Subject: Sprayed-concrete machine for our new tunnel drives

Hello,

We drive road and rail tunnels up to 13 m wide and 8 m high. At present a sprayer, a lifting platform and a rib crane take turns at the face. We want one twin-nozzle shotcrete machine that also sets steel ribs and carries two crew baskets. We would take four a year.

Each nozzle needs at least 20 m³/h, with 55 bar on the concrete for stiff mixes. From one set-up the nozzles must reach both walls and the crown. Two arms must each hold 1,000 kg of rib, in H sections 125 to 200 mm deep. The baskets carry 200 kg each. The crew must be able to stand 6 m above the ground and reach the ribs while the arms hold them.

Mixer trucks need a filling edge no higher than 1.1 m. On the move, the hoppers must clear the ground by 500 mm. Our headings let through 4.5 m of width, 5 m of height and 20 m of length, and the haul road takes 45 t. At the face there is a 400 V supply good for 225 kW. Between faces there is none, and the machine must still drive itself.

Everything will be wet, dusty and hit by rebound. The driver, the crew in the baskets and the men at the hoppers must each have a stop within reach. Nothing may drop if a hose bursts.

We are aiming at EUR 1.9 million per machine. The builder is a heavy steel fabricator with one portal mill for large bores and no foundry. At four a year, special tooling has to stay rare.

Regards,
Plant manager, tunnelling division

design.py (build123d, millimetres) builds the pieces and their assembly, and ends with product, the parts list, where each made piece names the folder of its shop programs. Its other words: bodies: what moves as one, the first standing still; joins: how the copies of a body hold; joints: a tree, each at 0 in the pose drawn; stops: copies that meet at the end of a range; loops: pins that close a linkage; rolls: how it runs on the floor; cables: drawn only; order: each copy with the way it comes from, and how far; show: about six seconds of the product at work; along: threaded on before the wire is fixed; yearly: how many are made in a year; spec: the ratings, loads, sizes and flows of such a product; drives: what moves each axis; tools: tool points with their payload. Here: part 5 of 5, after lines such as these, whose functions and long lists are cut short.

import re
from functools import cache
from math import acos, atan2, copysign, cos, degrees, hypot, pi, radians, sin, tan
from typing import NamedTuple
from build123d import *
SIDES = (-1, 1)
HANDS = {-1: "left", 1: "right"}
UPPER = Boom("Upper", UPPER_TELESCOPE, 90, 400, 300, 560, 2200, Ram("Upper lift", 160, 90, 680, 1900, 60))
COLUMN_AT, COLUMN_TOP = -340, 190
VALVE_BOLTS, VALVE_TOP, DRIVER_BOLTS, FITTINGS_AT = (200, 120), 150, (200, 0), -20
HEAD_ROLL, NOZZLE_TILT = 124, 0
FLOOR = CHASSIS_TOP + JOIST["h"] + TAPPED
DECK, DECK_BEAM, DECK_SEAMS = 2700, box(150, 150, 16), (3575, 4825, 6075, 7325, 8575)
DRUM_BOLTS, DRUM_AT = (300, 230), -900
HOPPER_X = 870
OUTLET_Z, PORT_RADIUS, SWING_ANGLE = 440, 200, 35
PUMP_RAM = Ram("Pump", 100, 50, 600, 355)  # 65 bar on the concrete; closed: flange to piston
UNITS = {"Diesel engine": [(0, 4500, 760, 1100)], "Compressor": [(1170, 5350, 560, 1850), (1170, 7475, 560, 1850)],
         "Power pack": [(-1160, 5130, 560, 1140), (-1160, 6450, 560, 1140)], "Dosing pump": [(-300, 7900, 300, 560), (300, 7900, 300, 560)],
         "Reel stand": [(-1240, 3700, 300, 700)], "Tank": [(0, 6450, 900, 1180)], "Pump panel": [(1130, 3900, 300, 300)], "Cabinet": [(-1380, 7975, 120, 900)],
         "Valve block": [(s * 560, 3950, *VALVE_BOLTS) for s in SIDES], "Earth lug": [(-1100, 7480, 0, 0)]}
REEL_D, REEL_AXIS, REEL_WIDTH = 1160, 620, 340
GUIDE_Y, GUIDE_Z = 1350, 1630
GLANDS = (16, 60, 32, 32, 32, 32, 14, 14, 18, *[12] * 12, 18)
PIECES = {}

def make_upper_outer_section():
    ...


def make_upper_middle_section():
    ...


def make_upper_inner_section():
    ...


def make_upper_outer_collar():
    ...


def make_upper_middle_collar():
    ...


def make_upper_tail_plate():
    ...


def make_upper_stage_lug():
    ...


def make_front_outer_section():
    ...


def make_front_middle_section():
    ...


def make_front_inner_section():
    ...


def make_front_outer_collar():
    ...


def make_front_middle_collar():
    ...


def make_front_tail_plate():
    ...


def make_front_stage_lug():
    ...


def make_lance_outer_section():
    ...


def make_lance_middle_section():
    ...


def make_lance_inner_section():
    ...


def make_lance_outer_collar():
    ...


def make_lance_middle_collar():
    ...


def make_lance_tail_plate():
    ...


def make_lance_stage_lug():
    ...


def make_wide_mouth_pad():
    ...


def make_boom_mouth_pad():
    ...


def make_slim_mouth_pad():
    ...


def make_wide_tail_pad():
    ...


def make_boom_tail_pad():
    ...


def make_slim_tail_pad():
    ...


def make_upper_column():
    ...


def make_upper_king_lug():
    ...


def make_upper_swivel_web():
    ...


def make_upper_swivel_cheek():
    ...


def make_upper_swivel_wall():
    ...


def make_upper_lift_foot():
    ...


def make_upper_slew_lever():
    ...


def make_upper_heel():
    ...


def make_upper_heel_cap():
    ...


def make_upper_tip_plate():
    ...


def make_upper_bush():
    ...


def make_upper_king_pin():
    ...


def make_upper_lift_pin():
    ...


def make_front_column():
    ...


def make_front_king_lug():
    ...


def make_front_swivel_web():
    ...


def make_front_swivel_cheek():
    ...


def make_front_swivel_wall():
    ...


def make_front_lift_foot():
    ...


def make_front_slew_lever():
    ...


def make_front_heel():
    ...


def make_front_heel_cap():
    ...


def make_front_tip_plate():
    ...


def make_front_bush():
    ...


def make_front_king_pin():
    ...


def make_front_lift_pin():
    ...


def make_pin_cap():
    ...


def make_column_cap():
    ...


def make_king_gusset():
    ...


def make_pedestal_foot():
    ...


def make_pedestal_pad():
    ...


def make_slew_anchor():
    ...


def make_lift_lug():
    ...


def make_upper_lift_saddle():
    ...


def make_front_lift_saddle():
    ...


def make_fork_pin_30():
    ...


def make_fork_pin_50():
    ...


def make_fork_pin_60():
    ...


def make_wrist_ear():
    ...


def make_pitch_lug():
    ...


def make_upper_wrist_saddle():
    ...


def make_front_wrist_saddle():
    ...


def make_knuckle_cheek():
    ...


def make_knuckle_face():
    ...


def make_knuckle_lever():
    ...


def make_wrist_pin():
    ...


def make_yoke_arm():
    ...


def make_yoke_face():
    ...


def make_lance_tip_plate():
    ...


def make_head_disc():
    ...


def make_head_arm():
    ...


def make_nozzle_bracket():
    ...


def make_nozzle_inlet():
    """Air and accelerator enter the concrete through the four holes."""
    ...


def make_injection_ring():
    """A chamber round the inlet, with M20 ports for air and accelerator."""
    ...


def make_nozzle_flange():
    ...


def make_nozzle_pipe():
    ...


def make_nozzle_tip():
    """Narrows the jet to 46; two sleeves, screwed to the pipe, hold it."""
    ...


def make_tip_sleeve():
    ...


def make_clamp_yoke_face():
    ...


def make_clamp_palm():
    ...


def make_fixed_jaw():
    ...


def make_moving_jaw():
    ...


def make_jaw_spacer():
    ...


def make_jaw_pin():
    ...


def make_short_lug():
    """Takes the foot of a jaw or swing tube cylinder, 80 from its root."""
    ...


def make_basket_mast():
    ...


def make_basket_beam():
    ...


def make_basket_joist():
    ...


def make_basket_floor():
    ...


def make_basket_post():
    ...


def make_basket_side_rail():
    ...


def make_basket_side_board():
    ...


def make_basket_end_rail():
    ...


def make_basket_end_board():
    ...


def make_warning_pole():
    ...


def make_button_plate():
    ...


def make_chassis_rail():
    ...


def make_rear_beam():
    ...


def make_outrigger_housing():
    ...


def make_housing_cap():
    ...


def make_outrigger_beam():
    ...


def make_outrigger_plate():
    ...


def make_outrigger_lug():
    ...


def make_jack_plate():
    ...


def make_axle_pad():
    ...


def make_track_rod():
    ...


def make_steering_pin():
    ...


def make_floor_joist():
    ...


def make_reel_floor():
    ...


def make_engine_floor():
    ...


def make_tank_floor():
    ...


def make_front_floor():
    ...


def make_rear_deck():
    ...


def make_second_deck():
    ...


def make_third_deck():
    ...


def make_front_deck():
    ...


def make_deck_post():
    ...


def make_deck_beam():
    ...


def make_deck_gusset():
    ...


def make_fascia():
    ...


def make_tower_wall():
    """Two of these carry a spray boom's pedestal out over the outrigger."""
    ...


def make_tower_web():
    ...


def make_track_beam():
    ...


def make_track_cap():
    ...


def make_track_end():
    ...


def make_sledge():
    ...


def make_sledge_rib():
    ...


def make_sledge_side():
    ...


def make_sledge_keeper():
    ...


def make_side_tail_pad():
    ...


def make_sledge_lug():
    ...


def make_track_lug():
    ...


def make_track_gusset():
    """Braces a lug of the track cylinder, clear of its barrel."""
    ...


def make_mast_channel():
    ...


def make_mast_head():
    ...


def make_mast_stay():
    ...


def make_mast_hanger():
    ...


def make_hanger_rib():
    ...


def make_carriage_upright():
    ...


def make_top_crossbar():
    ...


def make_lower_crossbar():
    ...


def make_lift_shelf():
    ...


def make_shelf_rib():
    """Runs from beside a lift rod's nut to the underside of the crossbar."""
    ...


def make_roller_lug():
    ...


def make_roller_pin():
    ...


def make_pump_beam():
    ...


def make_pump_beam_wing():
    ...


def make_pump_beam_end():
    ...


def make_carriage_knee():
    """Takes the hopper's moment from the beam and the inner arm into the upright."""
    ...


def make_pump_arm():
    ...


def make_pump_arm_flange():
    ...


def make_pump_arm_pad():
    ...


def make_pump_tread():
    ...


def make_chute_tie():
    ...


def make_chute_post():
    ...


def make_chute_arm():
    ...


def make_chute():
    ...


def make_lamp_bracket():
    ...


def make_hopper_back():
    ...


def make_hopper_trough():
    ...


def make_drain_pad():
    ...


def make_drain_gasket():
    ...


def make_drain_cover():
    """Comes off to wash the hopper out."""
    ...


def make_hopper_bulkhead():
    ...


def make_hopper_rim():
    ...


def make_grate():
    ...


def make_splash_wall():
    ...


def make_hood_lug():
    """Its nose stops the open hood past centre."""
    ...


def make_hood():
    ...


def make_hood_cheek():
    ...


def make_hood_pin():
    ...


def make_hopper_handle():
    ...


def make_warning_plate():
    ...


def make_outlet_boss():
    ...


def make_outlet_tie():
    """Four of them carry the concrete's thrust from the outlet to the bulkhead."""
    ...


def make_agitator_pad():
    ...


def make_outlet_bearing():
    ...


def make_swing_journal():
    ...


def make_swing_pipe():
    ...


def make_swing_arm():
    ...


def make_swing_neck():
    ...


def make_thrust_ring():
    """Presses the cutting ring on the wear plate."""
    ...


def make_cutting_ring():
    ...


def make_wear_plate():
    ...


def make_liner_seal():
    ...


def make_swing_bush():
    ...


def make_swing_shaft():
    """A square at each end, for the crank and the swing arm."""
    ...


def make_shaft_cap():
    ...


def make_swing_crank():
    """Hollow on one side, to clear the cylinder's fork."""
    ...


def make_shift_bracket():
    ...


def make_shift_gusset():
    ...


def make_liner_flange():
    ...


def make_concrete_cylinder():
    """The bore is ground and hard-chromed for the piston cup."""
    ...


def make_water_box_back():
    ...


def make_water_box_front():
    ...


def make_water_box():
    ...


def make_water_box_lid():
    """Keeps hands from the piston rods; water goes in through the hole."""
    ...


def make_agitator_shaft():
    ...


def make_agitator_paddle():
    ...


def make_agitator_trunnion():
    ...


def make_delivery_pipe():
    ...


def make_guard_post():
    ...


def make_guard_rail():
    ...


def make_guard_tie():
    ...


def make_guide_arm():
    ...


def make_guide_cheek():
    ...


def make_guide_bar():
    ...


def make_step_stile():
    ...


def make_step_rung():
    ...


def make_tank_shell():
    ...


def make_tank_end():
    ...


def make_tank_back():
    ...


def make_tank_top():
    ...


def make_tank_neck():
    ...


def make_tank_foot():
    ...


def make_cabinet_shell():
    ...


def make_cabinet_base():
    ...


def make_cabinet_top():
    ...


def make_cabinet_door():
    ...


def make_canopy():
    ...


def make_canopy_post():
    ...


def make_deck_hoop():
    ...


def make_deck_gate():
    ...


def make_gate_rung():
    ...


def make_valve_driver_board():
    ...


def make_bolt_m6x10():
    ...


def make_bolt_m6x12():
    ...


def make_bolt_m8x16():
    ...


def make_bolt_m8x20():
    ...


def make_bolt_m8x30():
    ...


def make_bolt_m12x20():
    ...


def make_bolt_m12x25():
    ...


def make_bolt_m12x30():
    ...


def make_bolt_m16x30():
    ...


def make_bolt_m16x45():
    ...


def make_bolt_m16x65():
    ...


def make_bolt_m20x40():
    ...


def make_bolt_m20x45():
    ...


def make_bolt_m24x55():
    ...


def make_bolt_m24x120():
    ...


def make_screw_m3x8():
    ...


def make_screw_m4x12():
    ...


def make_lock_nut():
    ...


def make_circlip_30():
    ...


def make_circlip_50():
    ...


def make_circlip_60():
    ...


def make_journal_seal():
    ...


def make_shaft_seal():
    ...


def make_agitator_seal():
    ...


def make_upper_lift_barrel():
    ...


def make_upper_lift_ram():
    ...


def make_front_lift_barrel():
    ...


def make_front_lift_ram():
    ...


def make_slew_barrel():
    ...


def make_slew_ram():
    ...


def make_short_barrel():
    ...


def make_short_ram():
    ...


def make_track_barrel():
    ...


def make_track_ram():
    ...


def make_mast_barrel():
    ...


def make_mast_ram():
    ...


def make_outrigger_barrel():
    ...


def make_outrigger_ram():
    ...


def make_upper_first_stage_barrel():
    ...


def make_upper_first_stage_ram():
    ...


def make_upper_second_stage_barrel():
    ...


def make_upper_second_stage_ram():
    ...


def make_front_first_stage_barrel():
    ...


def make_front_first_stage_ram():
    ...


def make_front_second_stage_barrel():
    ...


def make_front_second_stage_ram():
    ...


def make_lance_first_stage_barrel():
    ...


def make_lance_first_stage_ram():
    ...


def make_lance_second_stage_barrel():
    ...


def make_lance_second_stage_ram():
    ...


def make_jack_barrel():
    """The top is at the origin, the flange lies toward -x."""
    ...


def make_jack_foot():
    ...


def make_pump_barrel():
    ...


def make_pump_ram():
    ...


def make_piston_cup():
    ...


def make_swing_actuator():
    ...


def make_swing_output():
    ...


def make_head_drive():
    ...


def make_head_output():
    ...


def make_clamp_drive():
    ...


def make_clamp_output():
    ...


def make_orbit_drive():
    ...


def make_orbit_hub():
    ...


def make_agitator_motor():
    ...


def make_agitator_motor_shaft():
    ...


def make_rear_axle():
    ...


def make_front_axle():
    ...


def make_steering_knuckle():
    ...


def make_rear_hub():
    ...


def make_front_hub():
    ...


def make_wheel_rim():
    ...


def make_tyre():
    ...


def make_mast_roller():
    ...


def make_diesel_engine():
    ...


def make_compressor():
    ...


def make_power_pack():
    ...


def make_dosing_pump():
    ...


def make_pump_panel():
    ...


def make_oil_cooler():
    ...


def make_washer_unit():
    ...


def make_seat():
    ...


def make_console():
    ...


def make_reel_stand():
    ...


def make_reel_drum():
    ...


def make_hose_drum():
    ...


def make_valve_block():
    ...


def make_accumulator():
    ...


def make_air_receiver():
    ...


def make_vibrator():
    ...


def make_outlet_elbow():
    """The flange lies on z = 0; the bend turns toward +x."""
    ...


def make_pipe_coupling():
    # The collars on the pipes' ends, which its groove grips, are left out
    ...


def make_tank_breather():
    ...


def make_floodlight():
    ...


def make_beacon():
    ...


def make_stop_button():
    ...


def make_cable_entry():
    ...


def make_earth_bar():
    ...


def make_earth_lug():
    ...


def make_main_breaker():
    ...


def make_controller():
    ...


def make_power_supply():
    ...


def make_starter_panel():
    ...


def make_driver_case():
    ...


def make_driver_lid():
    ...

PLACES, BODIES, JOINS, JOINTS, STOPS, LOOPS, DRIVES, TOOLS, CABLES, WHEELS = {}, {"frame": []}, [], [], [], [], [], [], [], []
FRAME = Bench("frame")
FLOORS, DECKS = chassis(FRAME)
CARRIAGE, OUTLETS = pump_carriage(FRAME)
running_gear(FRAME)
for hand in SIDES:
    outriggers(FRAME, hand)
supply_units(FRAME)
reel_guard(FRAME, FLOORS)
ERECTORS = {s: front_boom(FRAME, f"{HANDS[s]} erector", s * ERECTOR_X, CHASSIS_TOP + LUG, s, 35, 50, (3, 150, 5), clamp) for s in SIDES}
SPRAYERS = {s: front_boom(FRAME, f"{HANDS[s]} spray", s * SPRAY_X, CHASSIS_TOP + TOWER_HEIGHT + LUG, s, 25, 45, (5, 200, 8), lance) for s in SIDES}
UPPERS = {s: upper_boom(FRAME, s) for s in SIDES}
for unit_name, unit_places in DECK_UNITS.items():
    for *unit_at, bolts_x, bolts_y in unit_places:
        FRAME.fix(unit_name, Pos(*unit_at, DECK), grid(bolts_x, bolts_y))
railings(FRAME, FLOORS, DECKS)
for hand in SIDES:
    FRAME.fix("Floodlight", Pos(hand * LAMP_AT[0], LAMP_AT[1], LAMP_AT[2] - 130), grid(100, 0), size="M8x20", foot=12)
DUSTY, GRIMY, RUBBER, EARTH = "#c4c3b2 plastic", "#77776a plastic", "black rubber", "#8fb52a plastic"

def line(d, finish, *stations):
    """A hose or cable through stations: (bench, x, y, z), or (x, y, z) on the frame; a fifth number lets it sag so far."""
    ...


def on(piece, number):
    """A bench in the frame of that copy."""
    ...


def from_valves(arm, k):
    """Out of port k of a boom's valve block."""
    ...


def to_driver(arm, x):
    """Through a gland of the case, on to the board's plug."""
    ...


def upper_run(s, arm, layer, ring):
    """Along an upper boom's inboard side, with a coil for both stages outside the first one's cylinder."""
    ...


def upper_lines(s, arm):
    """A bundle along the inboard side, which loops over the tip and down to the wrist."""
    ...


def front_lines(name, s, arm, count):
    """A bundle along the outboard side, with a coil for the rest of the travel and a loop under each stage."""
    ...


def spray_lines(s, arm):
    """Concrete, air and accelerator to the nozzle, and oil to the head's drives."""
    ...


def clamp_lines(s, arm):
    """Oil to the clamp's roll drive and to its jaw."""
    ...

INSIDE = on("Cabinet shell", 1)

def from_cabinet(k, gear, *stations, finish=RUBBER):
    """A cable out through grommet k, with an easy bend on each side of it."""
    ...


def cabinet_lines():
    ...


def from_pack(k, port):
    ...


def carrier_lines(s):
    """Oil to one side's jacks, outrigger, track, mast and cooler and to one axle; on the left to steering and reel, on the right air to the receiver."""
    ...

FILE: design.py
def supply_lines():
    reel_x, reel_y, _, _ = UNITS["Reel stand"][0]
    hub = FLOOR + REEL_AXIS
    line(GLANDS[1], DUSTY, (reel_x, reel_y, hub - 0.36 * REEL_D - 30), (reel_x, 3000, 1540), (-1340, 1700, GUIDE_Z + 55), (-1380, GUIDE_Y - 40, GUIDE_Z + 45), (-1560, 900, 1350), (-2140, 0, 310),
         (-2500, -900, 30), (-3250, -2700, 30))
    from_cabinet(1, "Main breaker", (-950, 7430, 2300), (-950, 7130, 2450), (-950, 5400, 2470), (-800, 4500, 2400), (-900, 4150, hub + 50), (reel_x + REEL_WIDTH / 2 + 130, reel_y + 100, hub))
    for k, (x, y, _, _) in enumerate(UNITS["Power pack"]):
        from_cabinet(2 + k, "Starter panel", (-1100, 7400, 2330 + 40 * k), (-1400, y + 600, 2340 + 40 * k), (x - 240, y + 230, FLOOR + 820))
    for k, (x, y, _, _) in enumerate(UNITS["Compressor"]):
        from_cabinet(4 + k, "Starter panel", (-400, 7700, 2300), (620, y + 500, 2300), (x - 335, y + 450, 2100))
    for k, (x, y, _, _) in enumerate(UNITS["Dosing pump"]):
        from_cabinet(6 + k, "Starter panel", (x - 100, 8000, 1950), (x, y + 150, FLOOR + 310))
    line(22, GRIMY, (on("Accumulator", 2), 45, 0, 50), (on("Accumulator", 3), -45, 0, 50))
    x, y, _, _ = UNITS["Pump panel"][0]
    panel = [(x - 125, y - 100, 2050), (x - 230, y - 150, 2050), (900, 3480, 2050)]
    from_cabinet(8, "Controller", (-300, 7600, 2400), (500, 4300, 2400), (850, y + 50, 2150), (x - 125, y, 2050))
    for k, (piece, number, *end) in enumerate((("Console", 1, 0, -130, 100), ("Washer unit", 1, -200, -250, 200), ("Oil cooler", 1, 0, 150, 80), ("Oil cooler", 2, 0, 150, 80))):
        unit_bench = on(piece, number)
        run = [(-480, 7900, DECK + 30)] * (piece == "Console") + [(-400, 4950, DECK + 100)] * (piece == "Oil cooler")
        from_cabinet(9 + k, "Starter panel" if k == 1 else "Controller", (-600, 7600, 2460), (-580, 5400, 2460), (-580 + 20 * k, 5225, DECK - 30), (-540 + 20 * k, 5225, DECK + 120), *run, (unit_bench, *end))
    diesel = on("Diesel engine", 1)
    from_cabinet(len(GLANDS) - 1, "Controller", (-400, 7750, 2350), (-100, 7000, 2420), (-100, 5200, 2400), (diesel, -100, 250, 900), (diesel, -100, 200, 780))
    line(20, GRIMY, (diesel, -110, 680, 300), (diesel, -400, 640, 340), (diesel, -560, 0, 450), *((on("Valve block", 3), -20, 0, z) for z in (VALVE_TOP + 120, VALVE_TOP)))
    line(10, RUBBER, (on("Console", 1), 0, 90, 700), (on("Console", 1), 0, 40, 735), (on("Stop button", 5), 0, 34, 35))
    line(10, RUBBER, *panel, (700, 3420, 2900), (500, 3420, 3550), (on("Beacon", 1), 0, 30, 35))
    for s in SIDES:
        number, sledge = 1 + (s > 0), UPPERS[s].base
        line(10, RUBBER, *panel, (s * 700, 3400, 2300), (s * 700, 3300, 3000), (on("Floodlight", number), 0, 12, 100))
        hang = [*panel, (s * 760, 3330, 1900), (s * 740, 3050, 1350), (CARRIAGE, s * 740, 2800, 1050)]
        line(10, RUBBER, *hang, (CARRIAGE, s * 1190, 2450, 930), (CARRIAGE, s * 1200, 1400, 900), (CARRIAGE, s * 1590, 1020, 850), (CARRIAGE, s * 1600, 700, 815),
             (on("Stop button", number), 0, -s * 34, 35))
        line(10, RUBBER, *hang, (CARRIAGE, s * 260, 1500, 960), (CARRIAGE, s * 260, 900, 1000), (CARRIAGE, s * 330, 850, 945), (on("Vibrator", number), 0, 100, 60))
        block_at = on("Valve block", number)
        line(14, RUBBER, *hang, (block_at, 0, 100, 40))
        line(40, GRIMY, *from_pack(s > 0, 0), (s * 560, 3600, 2400), (s * 740, 3380, 2200), (s * 790, 3050, 1250), (CARRIAGE, s * 830, 2650, 1250), (block_at, 0, 30, VALVE_TOP))
        for k in range(2):
            ram = on("Pump barrel", 2 * number - k)
            line(32, DUSTY, (block_at, 50 - 100 * k, -30, VALVE_TOP), (block_at, -120 - 100 * k, -150, 380), (CARRIAGE, s * HOPPER_X - 560, 1900 + 350 * k, 1100), (CARRIAGE, s * HOPPER_X - 580, 2050 + 350 * k, 480), (ram, 0, 150, 250 + 200 * k), (ram, 0, 60, 250 + 200 * k))
            motor = on("Agitator motor", number)
            line(22, DUSTY, (block_at, 20 - 40 * k, -30, VALVE_TOP), (block_at, -150, -450, 260), (CARRIAGE, s * HOPPER_X - 700, 1400, 1000), (CARRIAGE, s * HOPPER_X - 790, 1000 - 80 * k, 700),
                 (CARRIAGE, s * HOPPER_X - 800, 750 - 60 * k, 350 + 90 * k), (motor, 0, 150, 95 + 30 * k), (motor, 0, 55, 95 + 30 * k))
        line(22, GRIMY, (on("Accumulator", number), 0, -60, 50), (CARRIAGE, s * 200, 2550, 1400), (block_at, -s * 160, 30, 330), (block_at, -s * 50, 30, VALVE_TOP))
        line(22, GRIMY, (block_at, s * 50, 30, VALVE_TOP), (block_at, 0, -200, 330), (CARRIAGE, s * HOPPER_X - 150, 1500, 950), (on("Short barrel", number), 120, 0, 38))
        line(32, GRIMY, *from_pack(s > 0, 1), (s * 560, 3600, 2430), (s * 740, 3420, 2500), (s * 800, 3330, 2900), (sledge, -1200, s * 80, UPPER.foot() + 150), (sledge, DRUM_AT - 200, 0, UPPER.foot() + 240))
        from_cabinet(14 + s, "Controller", (s * 480, 7600, 2380), (s * 480, 4400, 2330), (on("Valve block", 2 + number), 0, 220, 300), (on("Valve block", 2 + number), 0, 100, 120))
        from_cabinet(15 + s, "Controller", (s * 520, 7600, 2420), (s * 520, 5400, 2440), (s * 550, 5250, DECK - 30), (s * 600, 5200, DECK + 400), (s * 800, 4600, 4000), (sledge, COLUMN_AT, -170 - 60 * (s < 0), 300), *to_driver(UPPERS[s], 0))
        arm = UPPERS[s]
        line(10, RUBBER, *to_driver(arm, -40)[::-1], (arm.post, -110, -190, 260), (arm.outer, 200, s * 100, 260), (arm.outer, 550, s * 240, 215), *upper_run(s, arm, 1, 3),
             (arm.wrist, -900, s * 200, 370), (arm.wrist, -200, s * 60, 330), (on("Stop button", 2 + number), 0, 120, 60), (on("Stop button", 2 + number), 0, 34, 35))
        for k, arm in enumerate((ERECTORS[s], SPRAYERS[s])):
            line(32, GRIMY, *from_pack(s > 0, 2 + k), (s * 400, 8300, 2440 - 40 * k), (s * (450 + 150 * k), 8680, 2430), (arm.base, -560, 260, 130 + 100 * k), *from_valves(arm, 9)[::-1])
            from_cabinet(18 + s + k, "Controller", (s * 300, 8300, 2490), (s * (400 + 200 * k), 8700, 2470), (arm.base, -560, -150, 260), *to_driver(arm, 0))


cabinet_lines()
supply_lines()
for hand in SIDES:
    carrier_lines(hand)
    upper_lines(hand, UPPERS[hand])
    front_lines(f"{HANDS[hand]} spray", hand, SPRAYERS[hand], 3)
    front_lines(f"{HANDS[hand]} erector", hand, ERECTORS[hand], 4)
    spray_lines(hand, SPRAYERS[hand])
    clamp_lines(hand, ERECTORS[hand])


if __name__ == "__main__":
    assembly = Compound(children=[
        *[place * make_upper_outer_section() for place in PLACES["Upper outer section"]],  # Upper outer section
        *[place * make_upper_middle_section() for place in PLACES["Upper middle section"]],  # Upper middle section
        *[place * make_upper_inner_section() for place in PLACES["Upper inner section"]],  # Upper inner section
        *[place * make_upper_outer_collar() for place in PLACES["Upper outer collar"]],  # Upper outer collar
        *[place * make_upper_middle_collar() for place in PLACES["Upper middle collar"]],  # Upper middle collar
        *[place * make_upper_tail_plate() for place in PLACES["Upper tail plate"]],  # Upper tail plate
        *[place * make_upper_stage_lug() for place in PLACES["Upper stage lug"]],  # Upper stage lug
        *[place * make_front_outer_section() for place in PLACES["Front outer section"]],  # Front outer section
        *[place * make_front_middle_section() for place in PLACES["Front middle section"]],  # Front middle section
        *[place * make_front_inner_section() for place in PLACES["Front inner section"]],  # Front inner section
        *[place * make_front_outer_collar() for place in PLACES["Front outer collar"]],  # Front outer collar
        *[place * make_front_middle_collar() for place in PLACES["Front middle collar"]],  # Front middle collar

        *[place * make_front_tail_plate() for place in PLACES["Front tail plate"]],  # Front tail plate
        *[place * make_front_stage_lug() for place in PLACES["Front stage lug"]],  # Front stage lug
        *[place * make_lance_outer_section() for place in PLACES["Lance outer section"]],  # Lance outer section
        *[place * make_lance_middle_section() for place in PLACES["Lance middle section"]],  # Lance middle section
        *[place * make_lance_inner_section() for place in PLACES["Lance inner section"]],  # Lance inner section
        *[place * make_lance_outer_collar() for place in PLACES["Lance outer collar"]],  # Lance outer collar
        *[place * make_lance_middle_collar() for place in PLACES["Lance middle collar"]],  # Lance middle collar
        *[place * make_lance_tail_plate() for place in PLACES["Lance tail plate"]],  # Lance tail plate
        *[place * make_lance_stage_lug() for place in PLACES["Lance stage lug"]],  # Lance stage lug
        *[place * make_wide_mouth_pad() for place in PLACES["Wide mouth pad"]],  # Wide mouth pad
        *[place * make_boom_mouth_pad() for place in PLACES["Boom mouth pad"]],  # Boom mouth pad
        *[place * make_slim_mouth_pad() for place in PLACES["Slim mouth pad"]],  # Slim mouth pad
        *[place * make_wide_tail_pad() for place in PLACES["Wide tail pad"]],  # Wide tail pad
        *[place * make_boom_tail_pad() for place in PLACES["Boom tail pad"]],  # Boom tail pad
        *[place * make_slim_tail_pad() for place in PLACES["Slim tail pad"]],  # Slim tail pad
        *[place * make_upper_column() for place in PLACES["Upper column"]],  # Upper column
        *[place * make_upper_king_lug() for place in PLACES["Upper king lug"]],  # Upper king lug
        *[place * make_upper_swivel_web() for place in PLACES["Upper swivel web"]],  # Upper swivel web
        *[place * make_upper_swivel_cheek() for place in PLACES["Upper swivel cheek"]],  # Upper swivel cheek
        *[place * make_upper_swivel_wall() for place in PLACES["Upper swivel wall"]],  # Upper swivel wall
        *[place * make_upper_lift_foot() for place in PLACES["Upper lift foot"]],  # Upper lift foot
        *[place * make_upper_slew_lever() for place in PLACES["Upper slew lever"]],  # Upper slew lever
        *[place * make_upper_heel() for place in PLACES["Upper heel"]],  # Upper heel
        *[place * make_upper_heel_cap() for place in PLACES["Upper heel cap"]],  # Upper heel cap
        *[place * make_upper_tip_plate() for place in PLACES["Upper tip plate"]],  # Upper tip plate
        *[place * make_upper_bush() for place in PLACES["Upper bush"]],  # Upper bush
        *[place * make_upper_king_pin() for place in PLACES["Upper king pin"]],  # Upper king pin
        *[place * make_upper_lift_pin() for place in PLACES["Upper lift pin"]],  # Upper lift pin
        *[place * make_front_column() for place in PLACES["Front column"]],  # Front column
        *[place * make_front_king_lug() for place in PLACES["Front king lug"]],  # Front king lug
        *[place * make_front_swivel_web() for place in PLACES["Front swivel web"]],  # Front swivel web
        *[place * make_front_swivel_cheek() for place in PLACES["Front swivel cheek"]],  # Front swivel cheek
        *[place * make_front_swivel_wall() for place in PLACES["Front swivel wall"]],  # Front swivel wall
        *[place * make_front_lift_foot() for place in PLACES["Front lift foot"]],  # Front lift foot
        *[place * make_front_slew_lever() for place in PLACES["Front slew lever"]],  # Front slew lever
        *[place * make_front_heel() for place in PLACES["Front heel"]],  # Front heel
        *[place * make_front_heel_cap() for place in PLACES["Front heel cap"]],  # Front heel cap
        *[place * make_front_tip_plate() for place in PLACES["Front tip plate"]],  # Front tip plate
        *[place * make_front_bush() for place in PLACES["Front bush"]],  # Front bush
        *[place * make_front_king_pin() for place in PLACES["Front king pin"]],  # Front king pin
        *[place * make_front_lift_pin() for place in PLACES["Front lift pin"]],  # Front lift pin
        *[place * make_pin_cap() for place in PLACES["Pin cap"]],  # Pin cap
        *[place * make_column_cap() for place in PLACES["Column cap"]],  # Column cap
        *[place * make_king_gusset() for place in PLACES["King gusset"]],  # King gusset
        *[place * make_pedestal_foot() for place in PLACES["Pedestal foot"]],  # Pedestal foot
        *[place * make_pedestal_pad() for place in PLACES["Pedestal pad"]],  # Pedestal pad
        *[place * make_slew_anchor() for place in PLACES["Slew anchor"]],  # Slew anchor
        *[place * make_lift_lug() for place in PLACES["Lift lug"]],  # Lift lug
        *[place * make_upper_lift_saddle() for place in PLACES["Upper lift saddle"]],  # Upper lift saddle
        *[place * make_front_lift_saddle() for place in PLACES["Front lift saddle"]],  # Front lift saddle
        *[place * make_fork_pin_30() for place in PLACES["Fork pin 30"]],  # Fork pin 30
        *[place * make_fork_pin_50() for place in PLACES["Fork pin 50"]],  # Fork pin 50
        *[place * make_fork_pin_60() for place in PLACES["Fork pin 60"]],  # Fork pin 60
        *[place * make_wrist_ear() for place in PLACES["Wrist ear"]],  # Wrist ear
        *[place * make_pitch_lug() for place in PLACES["Pitch lug"]],  # Pitch lug
        *[place * make_upper_wrist_saddle() for place in PLACES["Upper wrist saddle"]],  # Upper wrist saddle
        *[place * make_front_wrist_saddle() for place in PLACES["Front wrist saddle"]],  # Front wrist saddle
        *[place * make_knuckle_cheek() for place in PLACES["Knuckle cheek"]],  # Knuckle cheek
        *[place * make_knuckle_face() for place in PLACES["Knuckle face"]],  # Knuckle face
        *[place * make_knuckle_lever() for place in PLACES["Knuckle lever"]],  # Knuckle lever
        *[place * make_wrist_pin() for place in PLACES["Wrist pin"]],  # Wrist pin
        *[place * make_yoke_arm() for place in PLACES["Yoke arm"]],  # Yoke arm
        *[place * make_yoke_face() for place in PLACES["Yoke face"]],  # Yoke face
        *[place * make_lance_tip_plate() for place in PLACES["Lance tip plate"]],  # Lance tip plate
        *[place * make_head_disc() for place in PLACES["Head disc"]],  # Head disc
        *[place * make_head_arm() for place in PLACES["Head arm"]],  # Head arm
        *[place * make_nozzle_bracket() for place in PLACES["Nozzle bracket"]],  # Nozzle bracket
        *[place * make_nozzle_inlet() for place in PLACES["Nozzle inlet"]],  # Nozzle inlet
        *[place * make_injection_ring() for place in PLACES["Injection ring"]],  # Injection ring
        *[place * make_nozzle_flange() for place in PLACES["Nozzle flange"]],  # Nozzle flange
        *[place * make_nozzle_pipe() for place in PLACES["Nozzle pipe"]],  # Nozzle pipe
        *[place * make_nozzle_tip() for place in PLACES["Nozzle tip"]],  # Nozzle tip
        *[place * make_tip_sleeve() for place in PLACES["Tip sleeve"]],  # Tip sleeve
        *[place * make_clamp_yoke_face() for place in PLACES["Clamp yoke face"]],  # Clamp yoke face
        *[place * make_clamp_palm() for place in PLACES["Clamp palm"]],  # Clamp palm
        *[place * make_fixed_jaw() for place in PLACES["Fixed jaw"]],  # Fixed jaw
        *[place * make_moving_jaw() for place in PLACES["Moving jaw"]],  # Moving jaw
        *[place * make_jaw_spacer() for place in PLACES["Jaw spacer"]],  # Jaw spacer
        *[place * make_jaw_pin() for place in PLACES["Jaw pin"]],  # Jaw pin
        *[place * make_short_lug() for place in PLACES["Short lug"]],  # Short lug
        *[place * make_basket_mast() for place in PLACES["Basket mast"]],  # Basket mast
        *[place * make_basket_beam() for place in PLACES["Basket beam"]],  # Basket beam
        *[place * make_basket_joist() for place in PLACES["Basket joist"]],  # Basket joist
        *[place * make_basket_floor() for place in PLACES["Basket floor"]],  # Basket floor
        *[place * make_basket_post() for place in PLACES["Basket post"]],  # Basket post
        *[place * make_basket_side_rail() for place in PLACES["Basket side rail"]],  # Basket side rail
        *[place * make_basket_side_board() for place in PLACES["Basket side board"]],  # Basket side board
        *[place * make_basket_end_rail() for place in PLACES["Basket end rail"]],  # Basket end rail
        *[place * make_basket_end_board() for place in PLACES["Basket end board"]],  # Basket end board
        *[place * make_warning_pole() for place in PLACES["Warning pole"]],  # Warning pole
        *[place * make_button_plate() for place in PLACES["Button plate"]],  # Button plate
        *[place * make_chassis_rail() for place in PLACES["Chassis rail"]],  # Chassis rail
        *[place * make_rear_beam() for place in PLACES["Rear beam"]],  # Rear beam
        *[place * make_outrigger_housing() for place in PLACES["Outrigger housing"]],  # Outrigger housing
        *[place * make_housing_cap() for place in PLACES["Housing cap"]],  # Housing cap
        *[place * make_outrigger_beam() for place in PLACES["Outrigger beam"]],  # Outrigger beam
        *[place * make_outrigger_plate() for place in PLACES["Outrigger plate"]],  # Outrigger plate
        *[place * make_outrigger_lug() for place in PLACES["Outrigger lug"]],  # Outrigger lug
        *[place * make_jack_plate() for place in PLACES["Jack plate"]],  # Jack plate
        *[place * make_axle_pad() for place in PLACES["Axle pad"]],  # Axle pad
        *[place * make_track_rod() for place in PLACES["Track rod"]],  # Track rod
        *[place * make_steering_pin() for place in PLACES["Steering pin"]],  # Steering pin
        *[place * make_floor_joist() for place in PLACES["Floor joist"]],  # Floor joist
        *[place * make_reel_floor() for place in PLACES["Reel floor"]],  # Reel floor
        *[place * make_engine_floor() for place in PLACES["Engine floor"]],  # Engine floor
        *[place * make_tank_floor() for place in PLACES["Tank floor"]],  # Tank floor
        *[place * make_front_floor() for place in PLACES["Front floor"]],  # Front floor
        *[place * make_rear_deck() for place in PLACES["Rear deck"]],  # Rear deck
        *[place * make_second_deck() for place in PLACES["Second deck"]],  # Second deck
        *[place * make_third_deck() for place in PLACES["Third deck"]],  # Third deck
        *[place * make_front_deck() for place in PLACES["Front deck"]],  # Front deck
        *[place * make_deck_post() for place in PLACES["Deck post"]],  # Deck post
        *[place * make_deck_beam() for place in PLACES["Deck beam"]],  # Deck beam
        *[place * make_deck_gusset() for place in PLACES["Deck gusset"]],  # Deck gusset
        *[place * make_fascia() for place in PLACES["Fascia"]],  # Fascia
        *[place * make_tower_wall() for place in PLACES["Tower wall"]],  # Tower wall
        *[place * make_tower_web() for place in PLACES["Tower web"]],  # Tower web
        *[place * make_track_beam() for place in PLACES["Track beam"]],  # Track beam
        *[place * make_track_cap() for place in PLACES["Track cap"]],  # Track cap
        *[place * make_track_end() for place in PLACES["Track end"]],  # Track end
        *[place * make_sledge() for place in PLACES["Sledge"]],  # Sledge
        *[place * make_sledge_rib() for place in PLACES["Sledge rib"]],  # Sledge rib
        *[place * make_sledge_side() for place in PLACES["Sledge side"]],  # Sledge side
        *[place * make_sledge_keeper() for place in PLACES["Sledge keeper"]],  # Sledge keeper
        *[place * make_side_tail_pad() for place in PLACES["Side tail pad"]],  # Side tail pad
        *[place * make_sledge_lug() for place in PLACES["Sledge lug"]],  # Sledge lug
        *[place * make_track_lug() for place in PLACES["Track lug"]],  # Track lug
        *[place * make_track_gusset() for place in PLACES["Track gusset"]],  # Track gusset
        *[place * make_mast_channel() for place in PLACES["Mast channel"]],  # Mast channel
        *[place * make_mast_head() for place in PLACES["Mast head"]],  # Mast head
        *[place * make_mast_stay() for place in PLACES["Mast stay"]],  # Mast stay
        *[place * make_mast_hanger() for place in PLACES["Mast hanger"]],  # Mast hanger
        *[place * make_hanger_rib() for place in PLACES["Hanger rib"]],  # Hanger rib
        *[place * make_carriage_upright() for place in PLACES["Carriage upright"]],  # Carriage upright
        *[place * make_top_crossbar() for place in PLACES["Top crossbar"]],  # Top crossbar
        *[place * make_lower_crossbar() for place in PLACES["Lower crossbar"]],  # Lower crossbar
        *[place * make_lift_shelf() for place in PLACES["Lift shelf"]],  # Lift shelf
        *[place * make_shelf_rib() for place in PLACES["Shelf rib"]],  # Shelf rib
        *[place * make_roller_lug() for place in PLACES["Roller lug"]],  # Roller lug
        *[place * make_roller_pin() for place in PLACES["Roller pin"]],  # Roller pin
        *[place * make_pump_beam() for place in PLACES["Pump beam"]],  # Pump beam
        *[place * make_pump_beam_wing() for place in PLACES["Pump beam wing"]],  # Pump beam wing
        *[place * make_pump_beam_end() for place in PLACES["Pump beam end"]],  # Pump beam end
        *[place * make_carriage_knee() for place in PLACES["Carriage knee"]],  # Carriage knee
        *[place * make_pump_arm() for place in PLACES["Pump arm"]],  # Pump arm
        *[place * make_pump_arm_flange() for place in PLACES["Pump arm flange"]],  # Pump arm flange
        *[place * make_pump_arm_pad() for place in PLACES["Pump arm pad"]],  # Pump arm pad
        *[place * make_pump_tread() for place in PLACES["Pump tread"]],  # Pump tread
        *[place * make_chute_tie() for place in PLACES["Chute tie"]],  # Chute tie
        *[place * make_chute_post() for place in PLACES["Chute post"]],  # Chute post
        *[place * make_chute_arm() for place in PLACES["Chute arm"]],  # Chute arm
        *[place * make_chute() for place in PLACES["Chute"]],  # Chute
        *[place * make_lamp_bracket() for place in PLACES["Lamp bracket"]],  # Lamp bracket
        *[place * make_hopper_back() for place in PLACES["Hopper back"]],  # Hopper back
        *[place * make_hopper_trough() for place in PLACES["Hopper trough"]],  # Hopper trough
        *[place * make_drain_pad() for place in PLACES["Drain pad"]],  # Drain pad
        *[place * make_drain_gasket() for place in PLACES["Drain gasket"]],  # Drain gasket
        *[place * make_drain_cover() for place in PLACES["Drain cover"]],  # Drain cover
        *[place * make_hopper_bulkhead() for place in PLACES["Hopper bulkhead"]],  # Hopper bulkhead
        *[place * make_hopper_rim() for place in PLACES["Hopper rim"]],  # Hopper rim
        *[place * make_grate() for place in PLACES["Grate"]],  # Grate
        *[place * make_splash_wall() for place in PLACES["Splash wall"]],  # Splash wall
        *[place * make_hood_lug() for place in PLACES["Hood lug"]],  # Hood lug
        *[place * make_hood() for place in PLACES["Hood"]],  # Hood
        *[place * make_hood_cheek() for place in PLACES["Hood cheek"]],  # Hood cheek
        *[place * make_hood_pin() for place in PLACES["Hood pin"]],  # Hood pin
        *[place * make_hopper_handle() for place in PLACES["Hopper handle"]],  # Hopper handle
        *[place * make_warning_plate() for place in PLACES["Warning plate"]],  # Warning plate
        *[place * make_outlet_boss() for place in PLACES["Outlet boss"]],  # Outlet boss
        *[place * make_outlet_tie() for place in PLACES["Outlet tie"]],  # Outlet tie
        *[place * make_agitator_pad() for place in PLACES["Agitator pad"]],  # Agitator pad
        *[place * make_outlet_bearing() for place in PLACES["Outlet bearing"]],  # Outlet bearing
        *[place * make_swing_journal() for place in PLACES["Swing journal"]],  # Swing journal
        *[place * make_swing_pipe() for place in PLACES["Swing pipe"]],  # Swing pipe
        *[place * make_swing_arm() for place in PLACES["Swing arm"]],  # Swing arm
        *[place * make_swing_neck() for place in PLACES["Swing neck"]],  # Swing neck
        *[place * make_thrust_ring() for place in PLACES["Thrust ring"]],  # Thrust ring
        *[place * make_cutting_ring() for place in PLACES["Cutting ring"]],  # Cutting ring
        *[place * make_wear_plate() for place in PLACES["Wear plate"]],  # Wear plate
        *[place * make_liner_seal() for place in PLACES["Liner seal"]],  # Liner seal
        *[place * make_swing_bush() for place in PLACES["Swing bush"]],  # Swing bush
        *[place * make_swing_shaft() for place in PLACES["Swing shaft"]],  # Swing shaft
        *[place * make_shaft_cap() for place in PLACES["Shaft cap"]],  # Shaft cap
        *[place * make_swing_crank() for place in PLACES["Swing crank"]],  # Swing crank
        *[place * make_shift_bracket() for place in PLACES["Shift bracket"]],  # Shift bracket
        *[place * make_shift_gusset() for place in PLACES["Shift gusset"]],  # Shift gusset
        *[place * make_liner_flange() for place in PLACES["Liner flange"]],  # Liner flange
        *[place * make_concrete_cylinder() for place in PLACES["Concrete cylinder"]],  # Concrete cylinder
        *[place * make_water_box_back() for place in PLACES["Water box back"]],  # Water box back
        *[place * make_water_box_front() for place in PLACES["Water box front"]],  # Water box front
        *[place * make_water_box() for place in PLACES["Water box"]],  # Water box
        *[place * make_water_box_lid() for place in PLACES["Water box lid"]],  # Water box lid
        *[place * make_agitator_shaft() for place in PLACES["Agitator shaft"]],  # Agitator shaft
        *[place * make_agitator_paddle() for place in PLACES["Agitator paddle"]],  # Agitator paddle
        *[place * make_agitator_trunnion() for place in PLACES["Agitator trunnion"]],  # Agitator trunnion
        *[place * make_delivery_pipe() for place in PLACES["Delivery pipe"]],  # Delivery pipe
        *[place * make_guard_post() for place in PLACES["Guard post"]],  # Guard post
        *[place * make_guard_rail() for place in PLACES["Guard rail"]],  # Guard rail
        *[place * make_guard_tie() for place in PLACES["Guard tie"]],  # Guard tie
        *[place * make_guide_arm() for place in PLACES["Guide arm"]],  # Guide arm
        *[place * make_guide_cheek() for place in PLACES["Guide cheek"]],  # Guide cheek
        *[place * make_guide_bar() for place in PLACES["Guide bar"]],  # Guide bar
        *[place * make_step_stile() for place in PLACES["Step stile"]],  # Step stile
        *[place * make_step_rung() for place in PLACES["Step rung"]],  # Step rung
        *[place * make_tank_shell() for place in PLACES["Tank shell"]],  # Tank shell
        *[place * make_tank_end() for place in PLACES["Tank end"]],  # Tank end
        *[place * make_tank_back() for place in PLACES["Tank back"]],  # Tank back
        *[place * make_tank_top() for place in PLACES["Tank top"]],  # Tank top
        *[place * make_tank_neck() for place in PLACES["Tank neck"]],  # Tank neck
        *[place * make_tank_foot() for place in PLACES["Tank foot"]],  # Tank foot
        *[place * make_cabinet_shell() for place in PLACES["Cabinet shell"]],  # Cabinet shell
        *[place * make_cabinet_base() for place in PLACES["Cabinet base"]],  # Cabinet base
        *[place * make_cabinet_top() for place in PLACES["Cabinet top"]],  # Cabinet top
        *[place * make_cabinet_door() for place in PLACES["Cabinet door"]],  # Cabinet door
        *[place * make_canopy() for place in PLACES["Canopy"]],  # Canopy
        *[place * make_canopy_post() for place in PLACES["Canopy post"]],  # Canopy post
        *[place * make_deck_hoop() for place in PLACES["Deck hoop"]],  # Deck hoop
        *[place * make_deck_gate() for place in PLACES["Deck gate"]],  # Deck gate
        *[place * make_gate_rung() for place in PLACES["Gate rung"]],  # Gate rung
        *[place * make_valve_driver_board() for place in PLACES["Valve driver board"]],  # Valve driver board
        *[place * make_bolt_m6x10() for place in PLACES["Bolt M6x10"]],  # Bolt M6x10
        *[place * make_bolt_m6x12() for place in PLACES["Bolt M6x12"]],  # Bolt M6x12
        *[place * make_bolt_m8x16() for place in PLACES["Bolt M8x16"]],  # Bolt M8x16
        *[place * make_bolt_m8x20() for place in PLACES["Bolt M8x20"]],  # Bolt M8x20
        *[place * make_bolt_m8x30() for place in PLACES["Bolt M8x30"]],  # Bolt M8x30
        *[place * make_bolt_m12x20() for place in PLACES["Bolt M12x20"]],  # Bolt M12x20
        *[place * make_bolt_m12x25() for place in PLACES["Bolt M12x25"]],  # Bolt M12x25
        *[place * make_bolt_m12x30() for place in PLACES["Bolt M12x30"]],  # Bolt M12x30
        *[place * make_bolt_m16x30() for place in PLACES["Bolt M16x30"]],  # Bolt M16x30
        *[place * make_bolt_m16x45() for place in PLACES["Bolt M16x45"]],  # Bolt M16x45
        *[place * make_bolt_m16x65() for place in PLACES["Bolt M16x65"]],  # Bolt M16x65
        *[place * make_bolt_m20x40() for place in PLACES["Bolt M20x40"]],  # Bolt M20x40
        *[place * make_bolt_m20x45() for place in PLACES["Bolt M20x45"]],  # Bolt M20x45
        *[place * make_bolt_m24x55() for place in PLACES["Bolt M24x55"]],  # Bolt M24x55
        *[place * make_bolt_m24x120() for place in PLACES["Bolt M24x120"]],  # Bolt M24x120
        *[place * make_screw_m3x8() for place in PLACES["Screw M3x8"]],  # Screw M3x8
        *[place * make_screw_m4x12() for place in PLACES["Screw M4x12"]],  # Screw M4x12
        *[place * make_lock_nut() for place in PLACES["Lock nut"]],  # Lock nut
        *[place * make_circlip_30() for place in PLACES["Circlip 30"]],  # Circlip 30
        *[place * make_circlip_50() for place in PLACES["Circlip 50"]],  # Circlip 50
        *[place * make_circlip_60() for place in PLACES["Circlip 60"]],  # Circlip 60
        *[place * make_journal_seal() for place in PLACES["Journal seal"]],  # Journal seal
        *[place * make_shaft_seal() for place in PLACES["Shaft seal"]],  # Shaft seal
        *[place * make_agitator_seal() for place in PLACES["Agitator seal"]],  # Agitator seal
        *[place * make_upper_lift_barrel() for place in PLACES["Upper lift barrel"]],  # Upper lift barrel
        *[place * make_upper_lift_ram() for place in PLACES["Upper lift ram"]],  # Upper lift ram
        *[place * make_front_lift_barrel() for place in PLACES["Front lift barrel"]],  # Front lift barrel
        *[place * make_front_lift_ram() for place in PLACES["Front lift ram"]],  # Front lift ram
        *[place * make_slew_barrel() for place in PLACES["Slew barrel"]],  # Slew barrel
        *[place * make_slew_ram() for place in PLACES["Slew ram"]],  # Slew ram
        *[place * make_short_barrel() for place in PLACES["Short barrel"]],  # Short barrel
        *[place * make_short_ram() for place in PLACES["Short ram"]],  # Short ram
        *[place * make_track_barrel() for place in PLACES["Track barrel"]],  # Track barrel
        *[place * make_track_ram() for place in PLACES["Track ram"]],  # Track ram
        *[place * make_mast_barrel() for place in PLACES["Mast barrel"]],  # Mast barrel
        *[place * make_mast_ram() for place in PLACES["Mast ram"]],  # Mast ram
        *[place * make_outrigger_barrel() for place in PLACES["Outrigger barrel"]],  # Outrigger barrel
        *[place * make_outrigger_ram() for place in PLACES["Outrigger ram"]],  # Outrigger ram
        *[place * make_upper_first_stage_barrel() for place in PLACES["Upper first stage barrel"]],  # Upper first stage barrel
        *[place * make_upper_first_stage_ram() for place in PLACES["Upper first stage ram"]],  # Upper first stage ram
        *[place * make_upper_second_stage_barrel() for place in PLACES["Upper second stage barrel"]],  # Upper second stage barrel
        *[place * make_upper_second_stage_ram() for place in PLACES["Upper second stage ram"]],  # Upper second stage ram
        *[place * make_front_first_stage_barrel() for place in PLACES["Front first stage barrel"]],  # Front first stage barrel
        *[place * make_front_first_stage_ram() for place in PLACES["Front first stage ram"]],  # Front first stage ram
        *[place * make_front_second_stage_barrel() for place in PLACES["Front second stage barrel"]],  # Front second stage barrel
        *[place * make_front_second_stage_ram() for place in PLACES["Front second stage ram"]],  # Front second stage ram
        *[place * make_lance_first_stage_barrel() for place in PLACES["Lance first stage barrel"]],  # Lance first stage barrel
        *[place * make_lance_first_stage_ram() for place in PLACES["Lance first stage ram"]],  # Lance first stage ram
        *[place * make_lance_second_stage_barrel() for place in PLACES["Lance second stage barrel"]],  # Lance second stage barrel
        *[place * make_lance_second_stage_ram() for place in PLACES["Lance second stage ram"]],  # Lance second stage ram
        *[place * make_jack_barrel() for place in PLACES["Jack barrel"]],  # Jack barrel
        *[place * make_jack_foot() for place in PLACES["Jack foot"]],  # Jack foot
        *[place * make_pump_barrel() for place in PLACES["Pump barrel"]],  # Pump barrel
        *[place * make_pump_ram() for place in PLACES["Pump ram"]],  # Pump ram
        *[place * make_piston_cup() for place in PLACES["Piston cup"]],  # Piston cup
        *[place * make_swing_actuator() for place in PLACES["Swing actuator"]],  # Swing actuator
        *[place * make_swing_output() for place in PLACES["Swing output"]],  # Swing output
        *[place * make_head_drive() for place in PLACES["Head drive"]],  # Head drive
        *[place * make_head_output() for place in PLACES["Head output"]],  # Head output
        *[place * make_clamp_drive() for place in PLACES["Clamp drive"]],  # Clamp drive
        *[place * make_clamp_output() for place in PLACES["Clamp output"]],  # Clamp output
        *[place * make_orbit_drive() for place in PLACES["Orbit drive"]],  # Orbit drive
        *[place * make_orbit_hub() for place in PLACES["Orbit hub"]],  # Orbit hub
        *[place * make_agitator_motor() for place in PLACES["Agitator motor"]],  # Agitator motor
        *[place * make_agitator_motor_shaft() for place in PLACES["Agitator motor shaft"]],  # Agitator motor shaft
        *[place * make_rear_axle() for place in PLACES["Rear axle"]],  # Rear axle
        *[place * make_front_axle() for place in PLACES["Front axle"]],  # Front axle
        *[place * make_steering_knuckle() for place in PLACES["Steering knuckle"]],  # Steering knuckle
        *[place * make_rear_hub() for place in PLACES["Rear hub"]],  # Rear hub
        *[place * make_front_hub() for place in PLACES["Front hub"]],  # Front hub
        *[place * make_wheel_rim() for place in PLACES["Wheel rim"]],  # Wheel rim
        *[place * make_tyre() for place in PLACES["Tyre"]],  # Tyre
        *[place * make_mast_roller() for place in PLACES["Mast roller"]],  # Mast roller
        *[place * make_diesel_engine() for place in PLACES["Diesel engine"]],  # Diesel engine
        *[place * make_compressor() for place in PLACES["Compressor"]],  # Compressor
        *[place * make_power_pack() for place in PLACES["Power pack"]],  # Power pack
        *[place * make_dosing_pump() for place in PLACES["Dosing pump"]],  # Dosing pump
        *[place * make_pump_panel() for place in PLACES["Pump panel"]],  # Pump panel
        *[place * make_oil_cooler() for place in PLACES["Oil cooler"]],  # Oil cooler
        *[place * make_washer_unit() for place in PLACES["Washer unit"]],  # Washer unit
        *[place * make_seat() for place in PLACES["Seat"]],  # Seat
        *[place * make_console() for place in PLACES["Console"]],  # Console
        *[place * make_reel_stand() for place in PLACES["Reel stand"]],  # Reel stand
        *[place * make_reel_drum() for place in PLACES["Reel drum"]],  # Reel drum
        *[place * make_hose_drum() for place in PLACES["Hose drum"]],  # Hose drum
        *[place * make_valve_block() for place in PLACES["Valve block"]],  # Valve block
        *[place * make_accumulator() for place in PLACES["Accumulator"]],  # Accumulator
        *[place * make_air_receiver() for place in PLACES["Air receiver"]],  # Air receiver
        *[place * make_vibrator() for place in PLACES["Vibrator"]],  # Vibrator
        *[place * make_outlet_elbow() for place in PLACES["Outlet elbow"]],  # Outlet elbow
        *[place * make_pipe_coupling() for place in PLACES["Pipe coupling"]],  # Pipe coupling
        *[place * make_tank_breather() for place in PLACES["Tank breather"]],  # Tank breather
        *[place * make_floodlight() for place in PLACES["Floodlight"]],  # Floodlight
        *[place * make_beacon() for place in PLACES["Beacon"]],  # Beacon
        *[place * make_stop_button() for place in PLACES["Stop button"]],  # Stop button
        *[place * make_cable_entry() for place in PLACES["Cable entry"]],  # Cable entry
        *[place * make_earth_bar() for place in PLACES["Earth bar"]],  # Earth bar
        *[place * make_earth_lug() for place in PLACES["Earth lug"]],  # Earth lug
        *[place * make_main_breaker() for place in PLACES["Main breaker"]],  # Main breaker
        *[place * make_controller() for place in PLACES["Controller"]],  # Controller
        *[place * make_power_supply() for place in PLACES["Power supply"]],  # Power supply
        *[place * make_starter_panel() for place in PLACES["Starter panel"]],  # Starter panel
        *[place * make_driver_case() for place in PLACES["Driver case"]],  # Driver case
        *[place * make_driver_lid() for place in PLACES["Driver lid"]],  # Driver lid
    ])


def both(joint, value, mirrored=False):
    """The same move on the left and on the right."""
    return {f"{HANDS[s]} {joint}": value * (s if mirrored else 1) for s in SIDES}


def pump_stroke(k):
    odd = k % 2
    return {**both("pump piston a", -PUMP_RAM.stroke * odd), **both("pump piston b", PUMP_RAM.stroke * odd), **both("spray orbit", 360 * k), **both("pump agitator", 180 * k)}


SHOW = [{"move": {"left erector lift": 12, "left erector pitch": -40, "left erector swing": 10, "left erector jaw": -15, "right erector slew": -7, "right erector swing": 7,
                  "left upper lift": -8, "left upper pitch": 8, "right upper slew": -6, **both("upper swing", 6),
                  **both("spray lift", -34), **both("spray pitch", 11), "left spray slew": 4, **both("spray swing", -5, True),
                  **both("spray roll", -HEAD_ROLL, True), **both("spray tilt", -75, True)}, "seconds": 1.7},
        {"move": {**both("erector first stage", 1100), **both("erector second stage", 900), **both("erector roll", 20, True),
                  **both("upper travel", 1500), **both("upper first stage", 1000), **both("upper second stage", 500),
                  **both("spray second stage", 500), **both("spray lance first stage", 900), **both("spray lance second stage", 700), **pump_stroke(1)}, "seconds": 2},
        {"move": {**both("pump swing tube", 2 * SWING_ANGLE), **both("spray lift", -14), **both("spray pitch", -9), **both("spray roll", -HEAD_ROLL - 30, True)}, "seconds": 0.9},
        {"move": {**both("spray first stage", -300), **both("spray lance first stage", 0), **both("spray lance second stage", 0), **both("spray tilt", -95, True), **pump_stroke(2)}, "seconds": 2}]

product = {
    "name": "Twin-nozzle tunnel shotcrete robot with rib erectors",
    "yearly": 4,
    "pieces": PIECES,
    "bodies": BODIES,
    "joins": JOINS,  # the welds are MAG fillets, TIG on the tank
    "joints": JOINTS,  # each range is the axis' own; the controller keeps the booms off each other and off the deck
    "stops": STOPS,
    "loops": LOOPS,
    "drives": DRIVES,
    "tools": TOOLS,
    "rolls": {"along": [0, 1, 0], "wheels": WHEELS},
    # 400 V 400 A: site supply, trailing cable 4 x 185, the reel's slip rings, main breaker, starter panel. From its fused starters: two power packs (52 kW, 4 x 35),
    # two compressors (55 kW, 4 x 35), two dosing pumps and the washer (4 x 2.5). The earth core goes to the cabinet's bar, and from there to the frame's lug.
    # 24 V 80 A: power supply in the cabinet. It feeds the controller, console, cooler fans and pump panel, and through the safety relay the six valve driver boards (3 A each, with CAN in one cable).
    # Each board works the coils of its boom's valve block and reads that boom's encoders; the controller works the carrier's two blocks.
    # The pump panel works pump valves, vibrators, lamps and beacon, and reads the proximity switches. The controller has it slow the pumps when the starter panel's meter nears the supply's limit.
    # The diesel's cable brings its battery's 24 V to the controller for travel, and takes start, stop, speed and the travel pump's command to it.
    # Five two-channel stop buttons (console, baskets, pumps) open the safety relay: the diesel stops, the starters and all coils drop out, and holding valves and worms brake booms, mast and jacks.
    # Oil, 210 bar: each power pack feeds one side's five valve blocks, and gives less flow at full pressure; the diesel's pump feeds the axles, and the steering through the left block.
    "cables": CABLES,
    "order": FRAME.steps,  # the reel guard and the railings are welded on after the units that they stand round, and their paint is touched up
    "show": SHOW,
    "spec": {"grams": 40e6, "volts": 400, "watts": 225000},
}
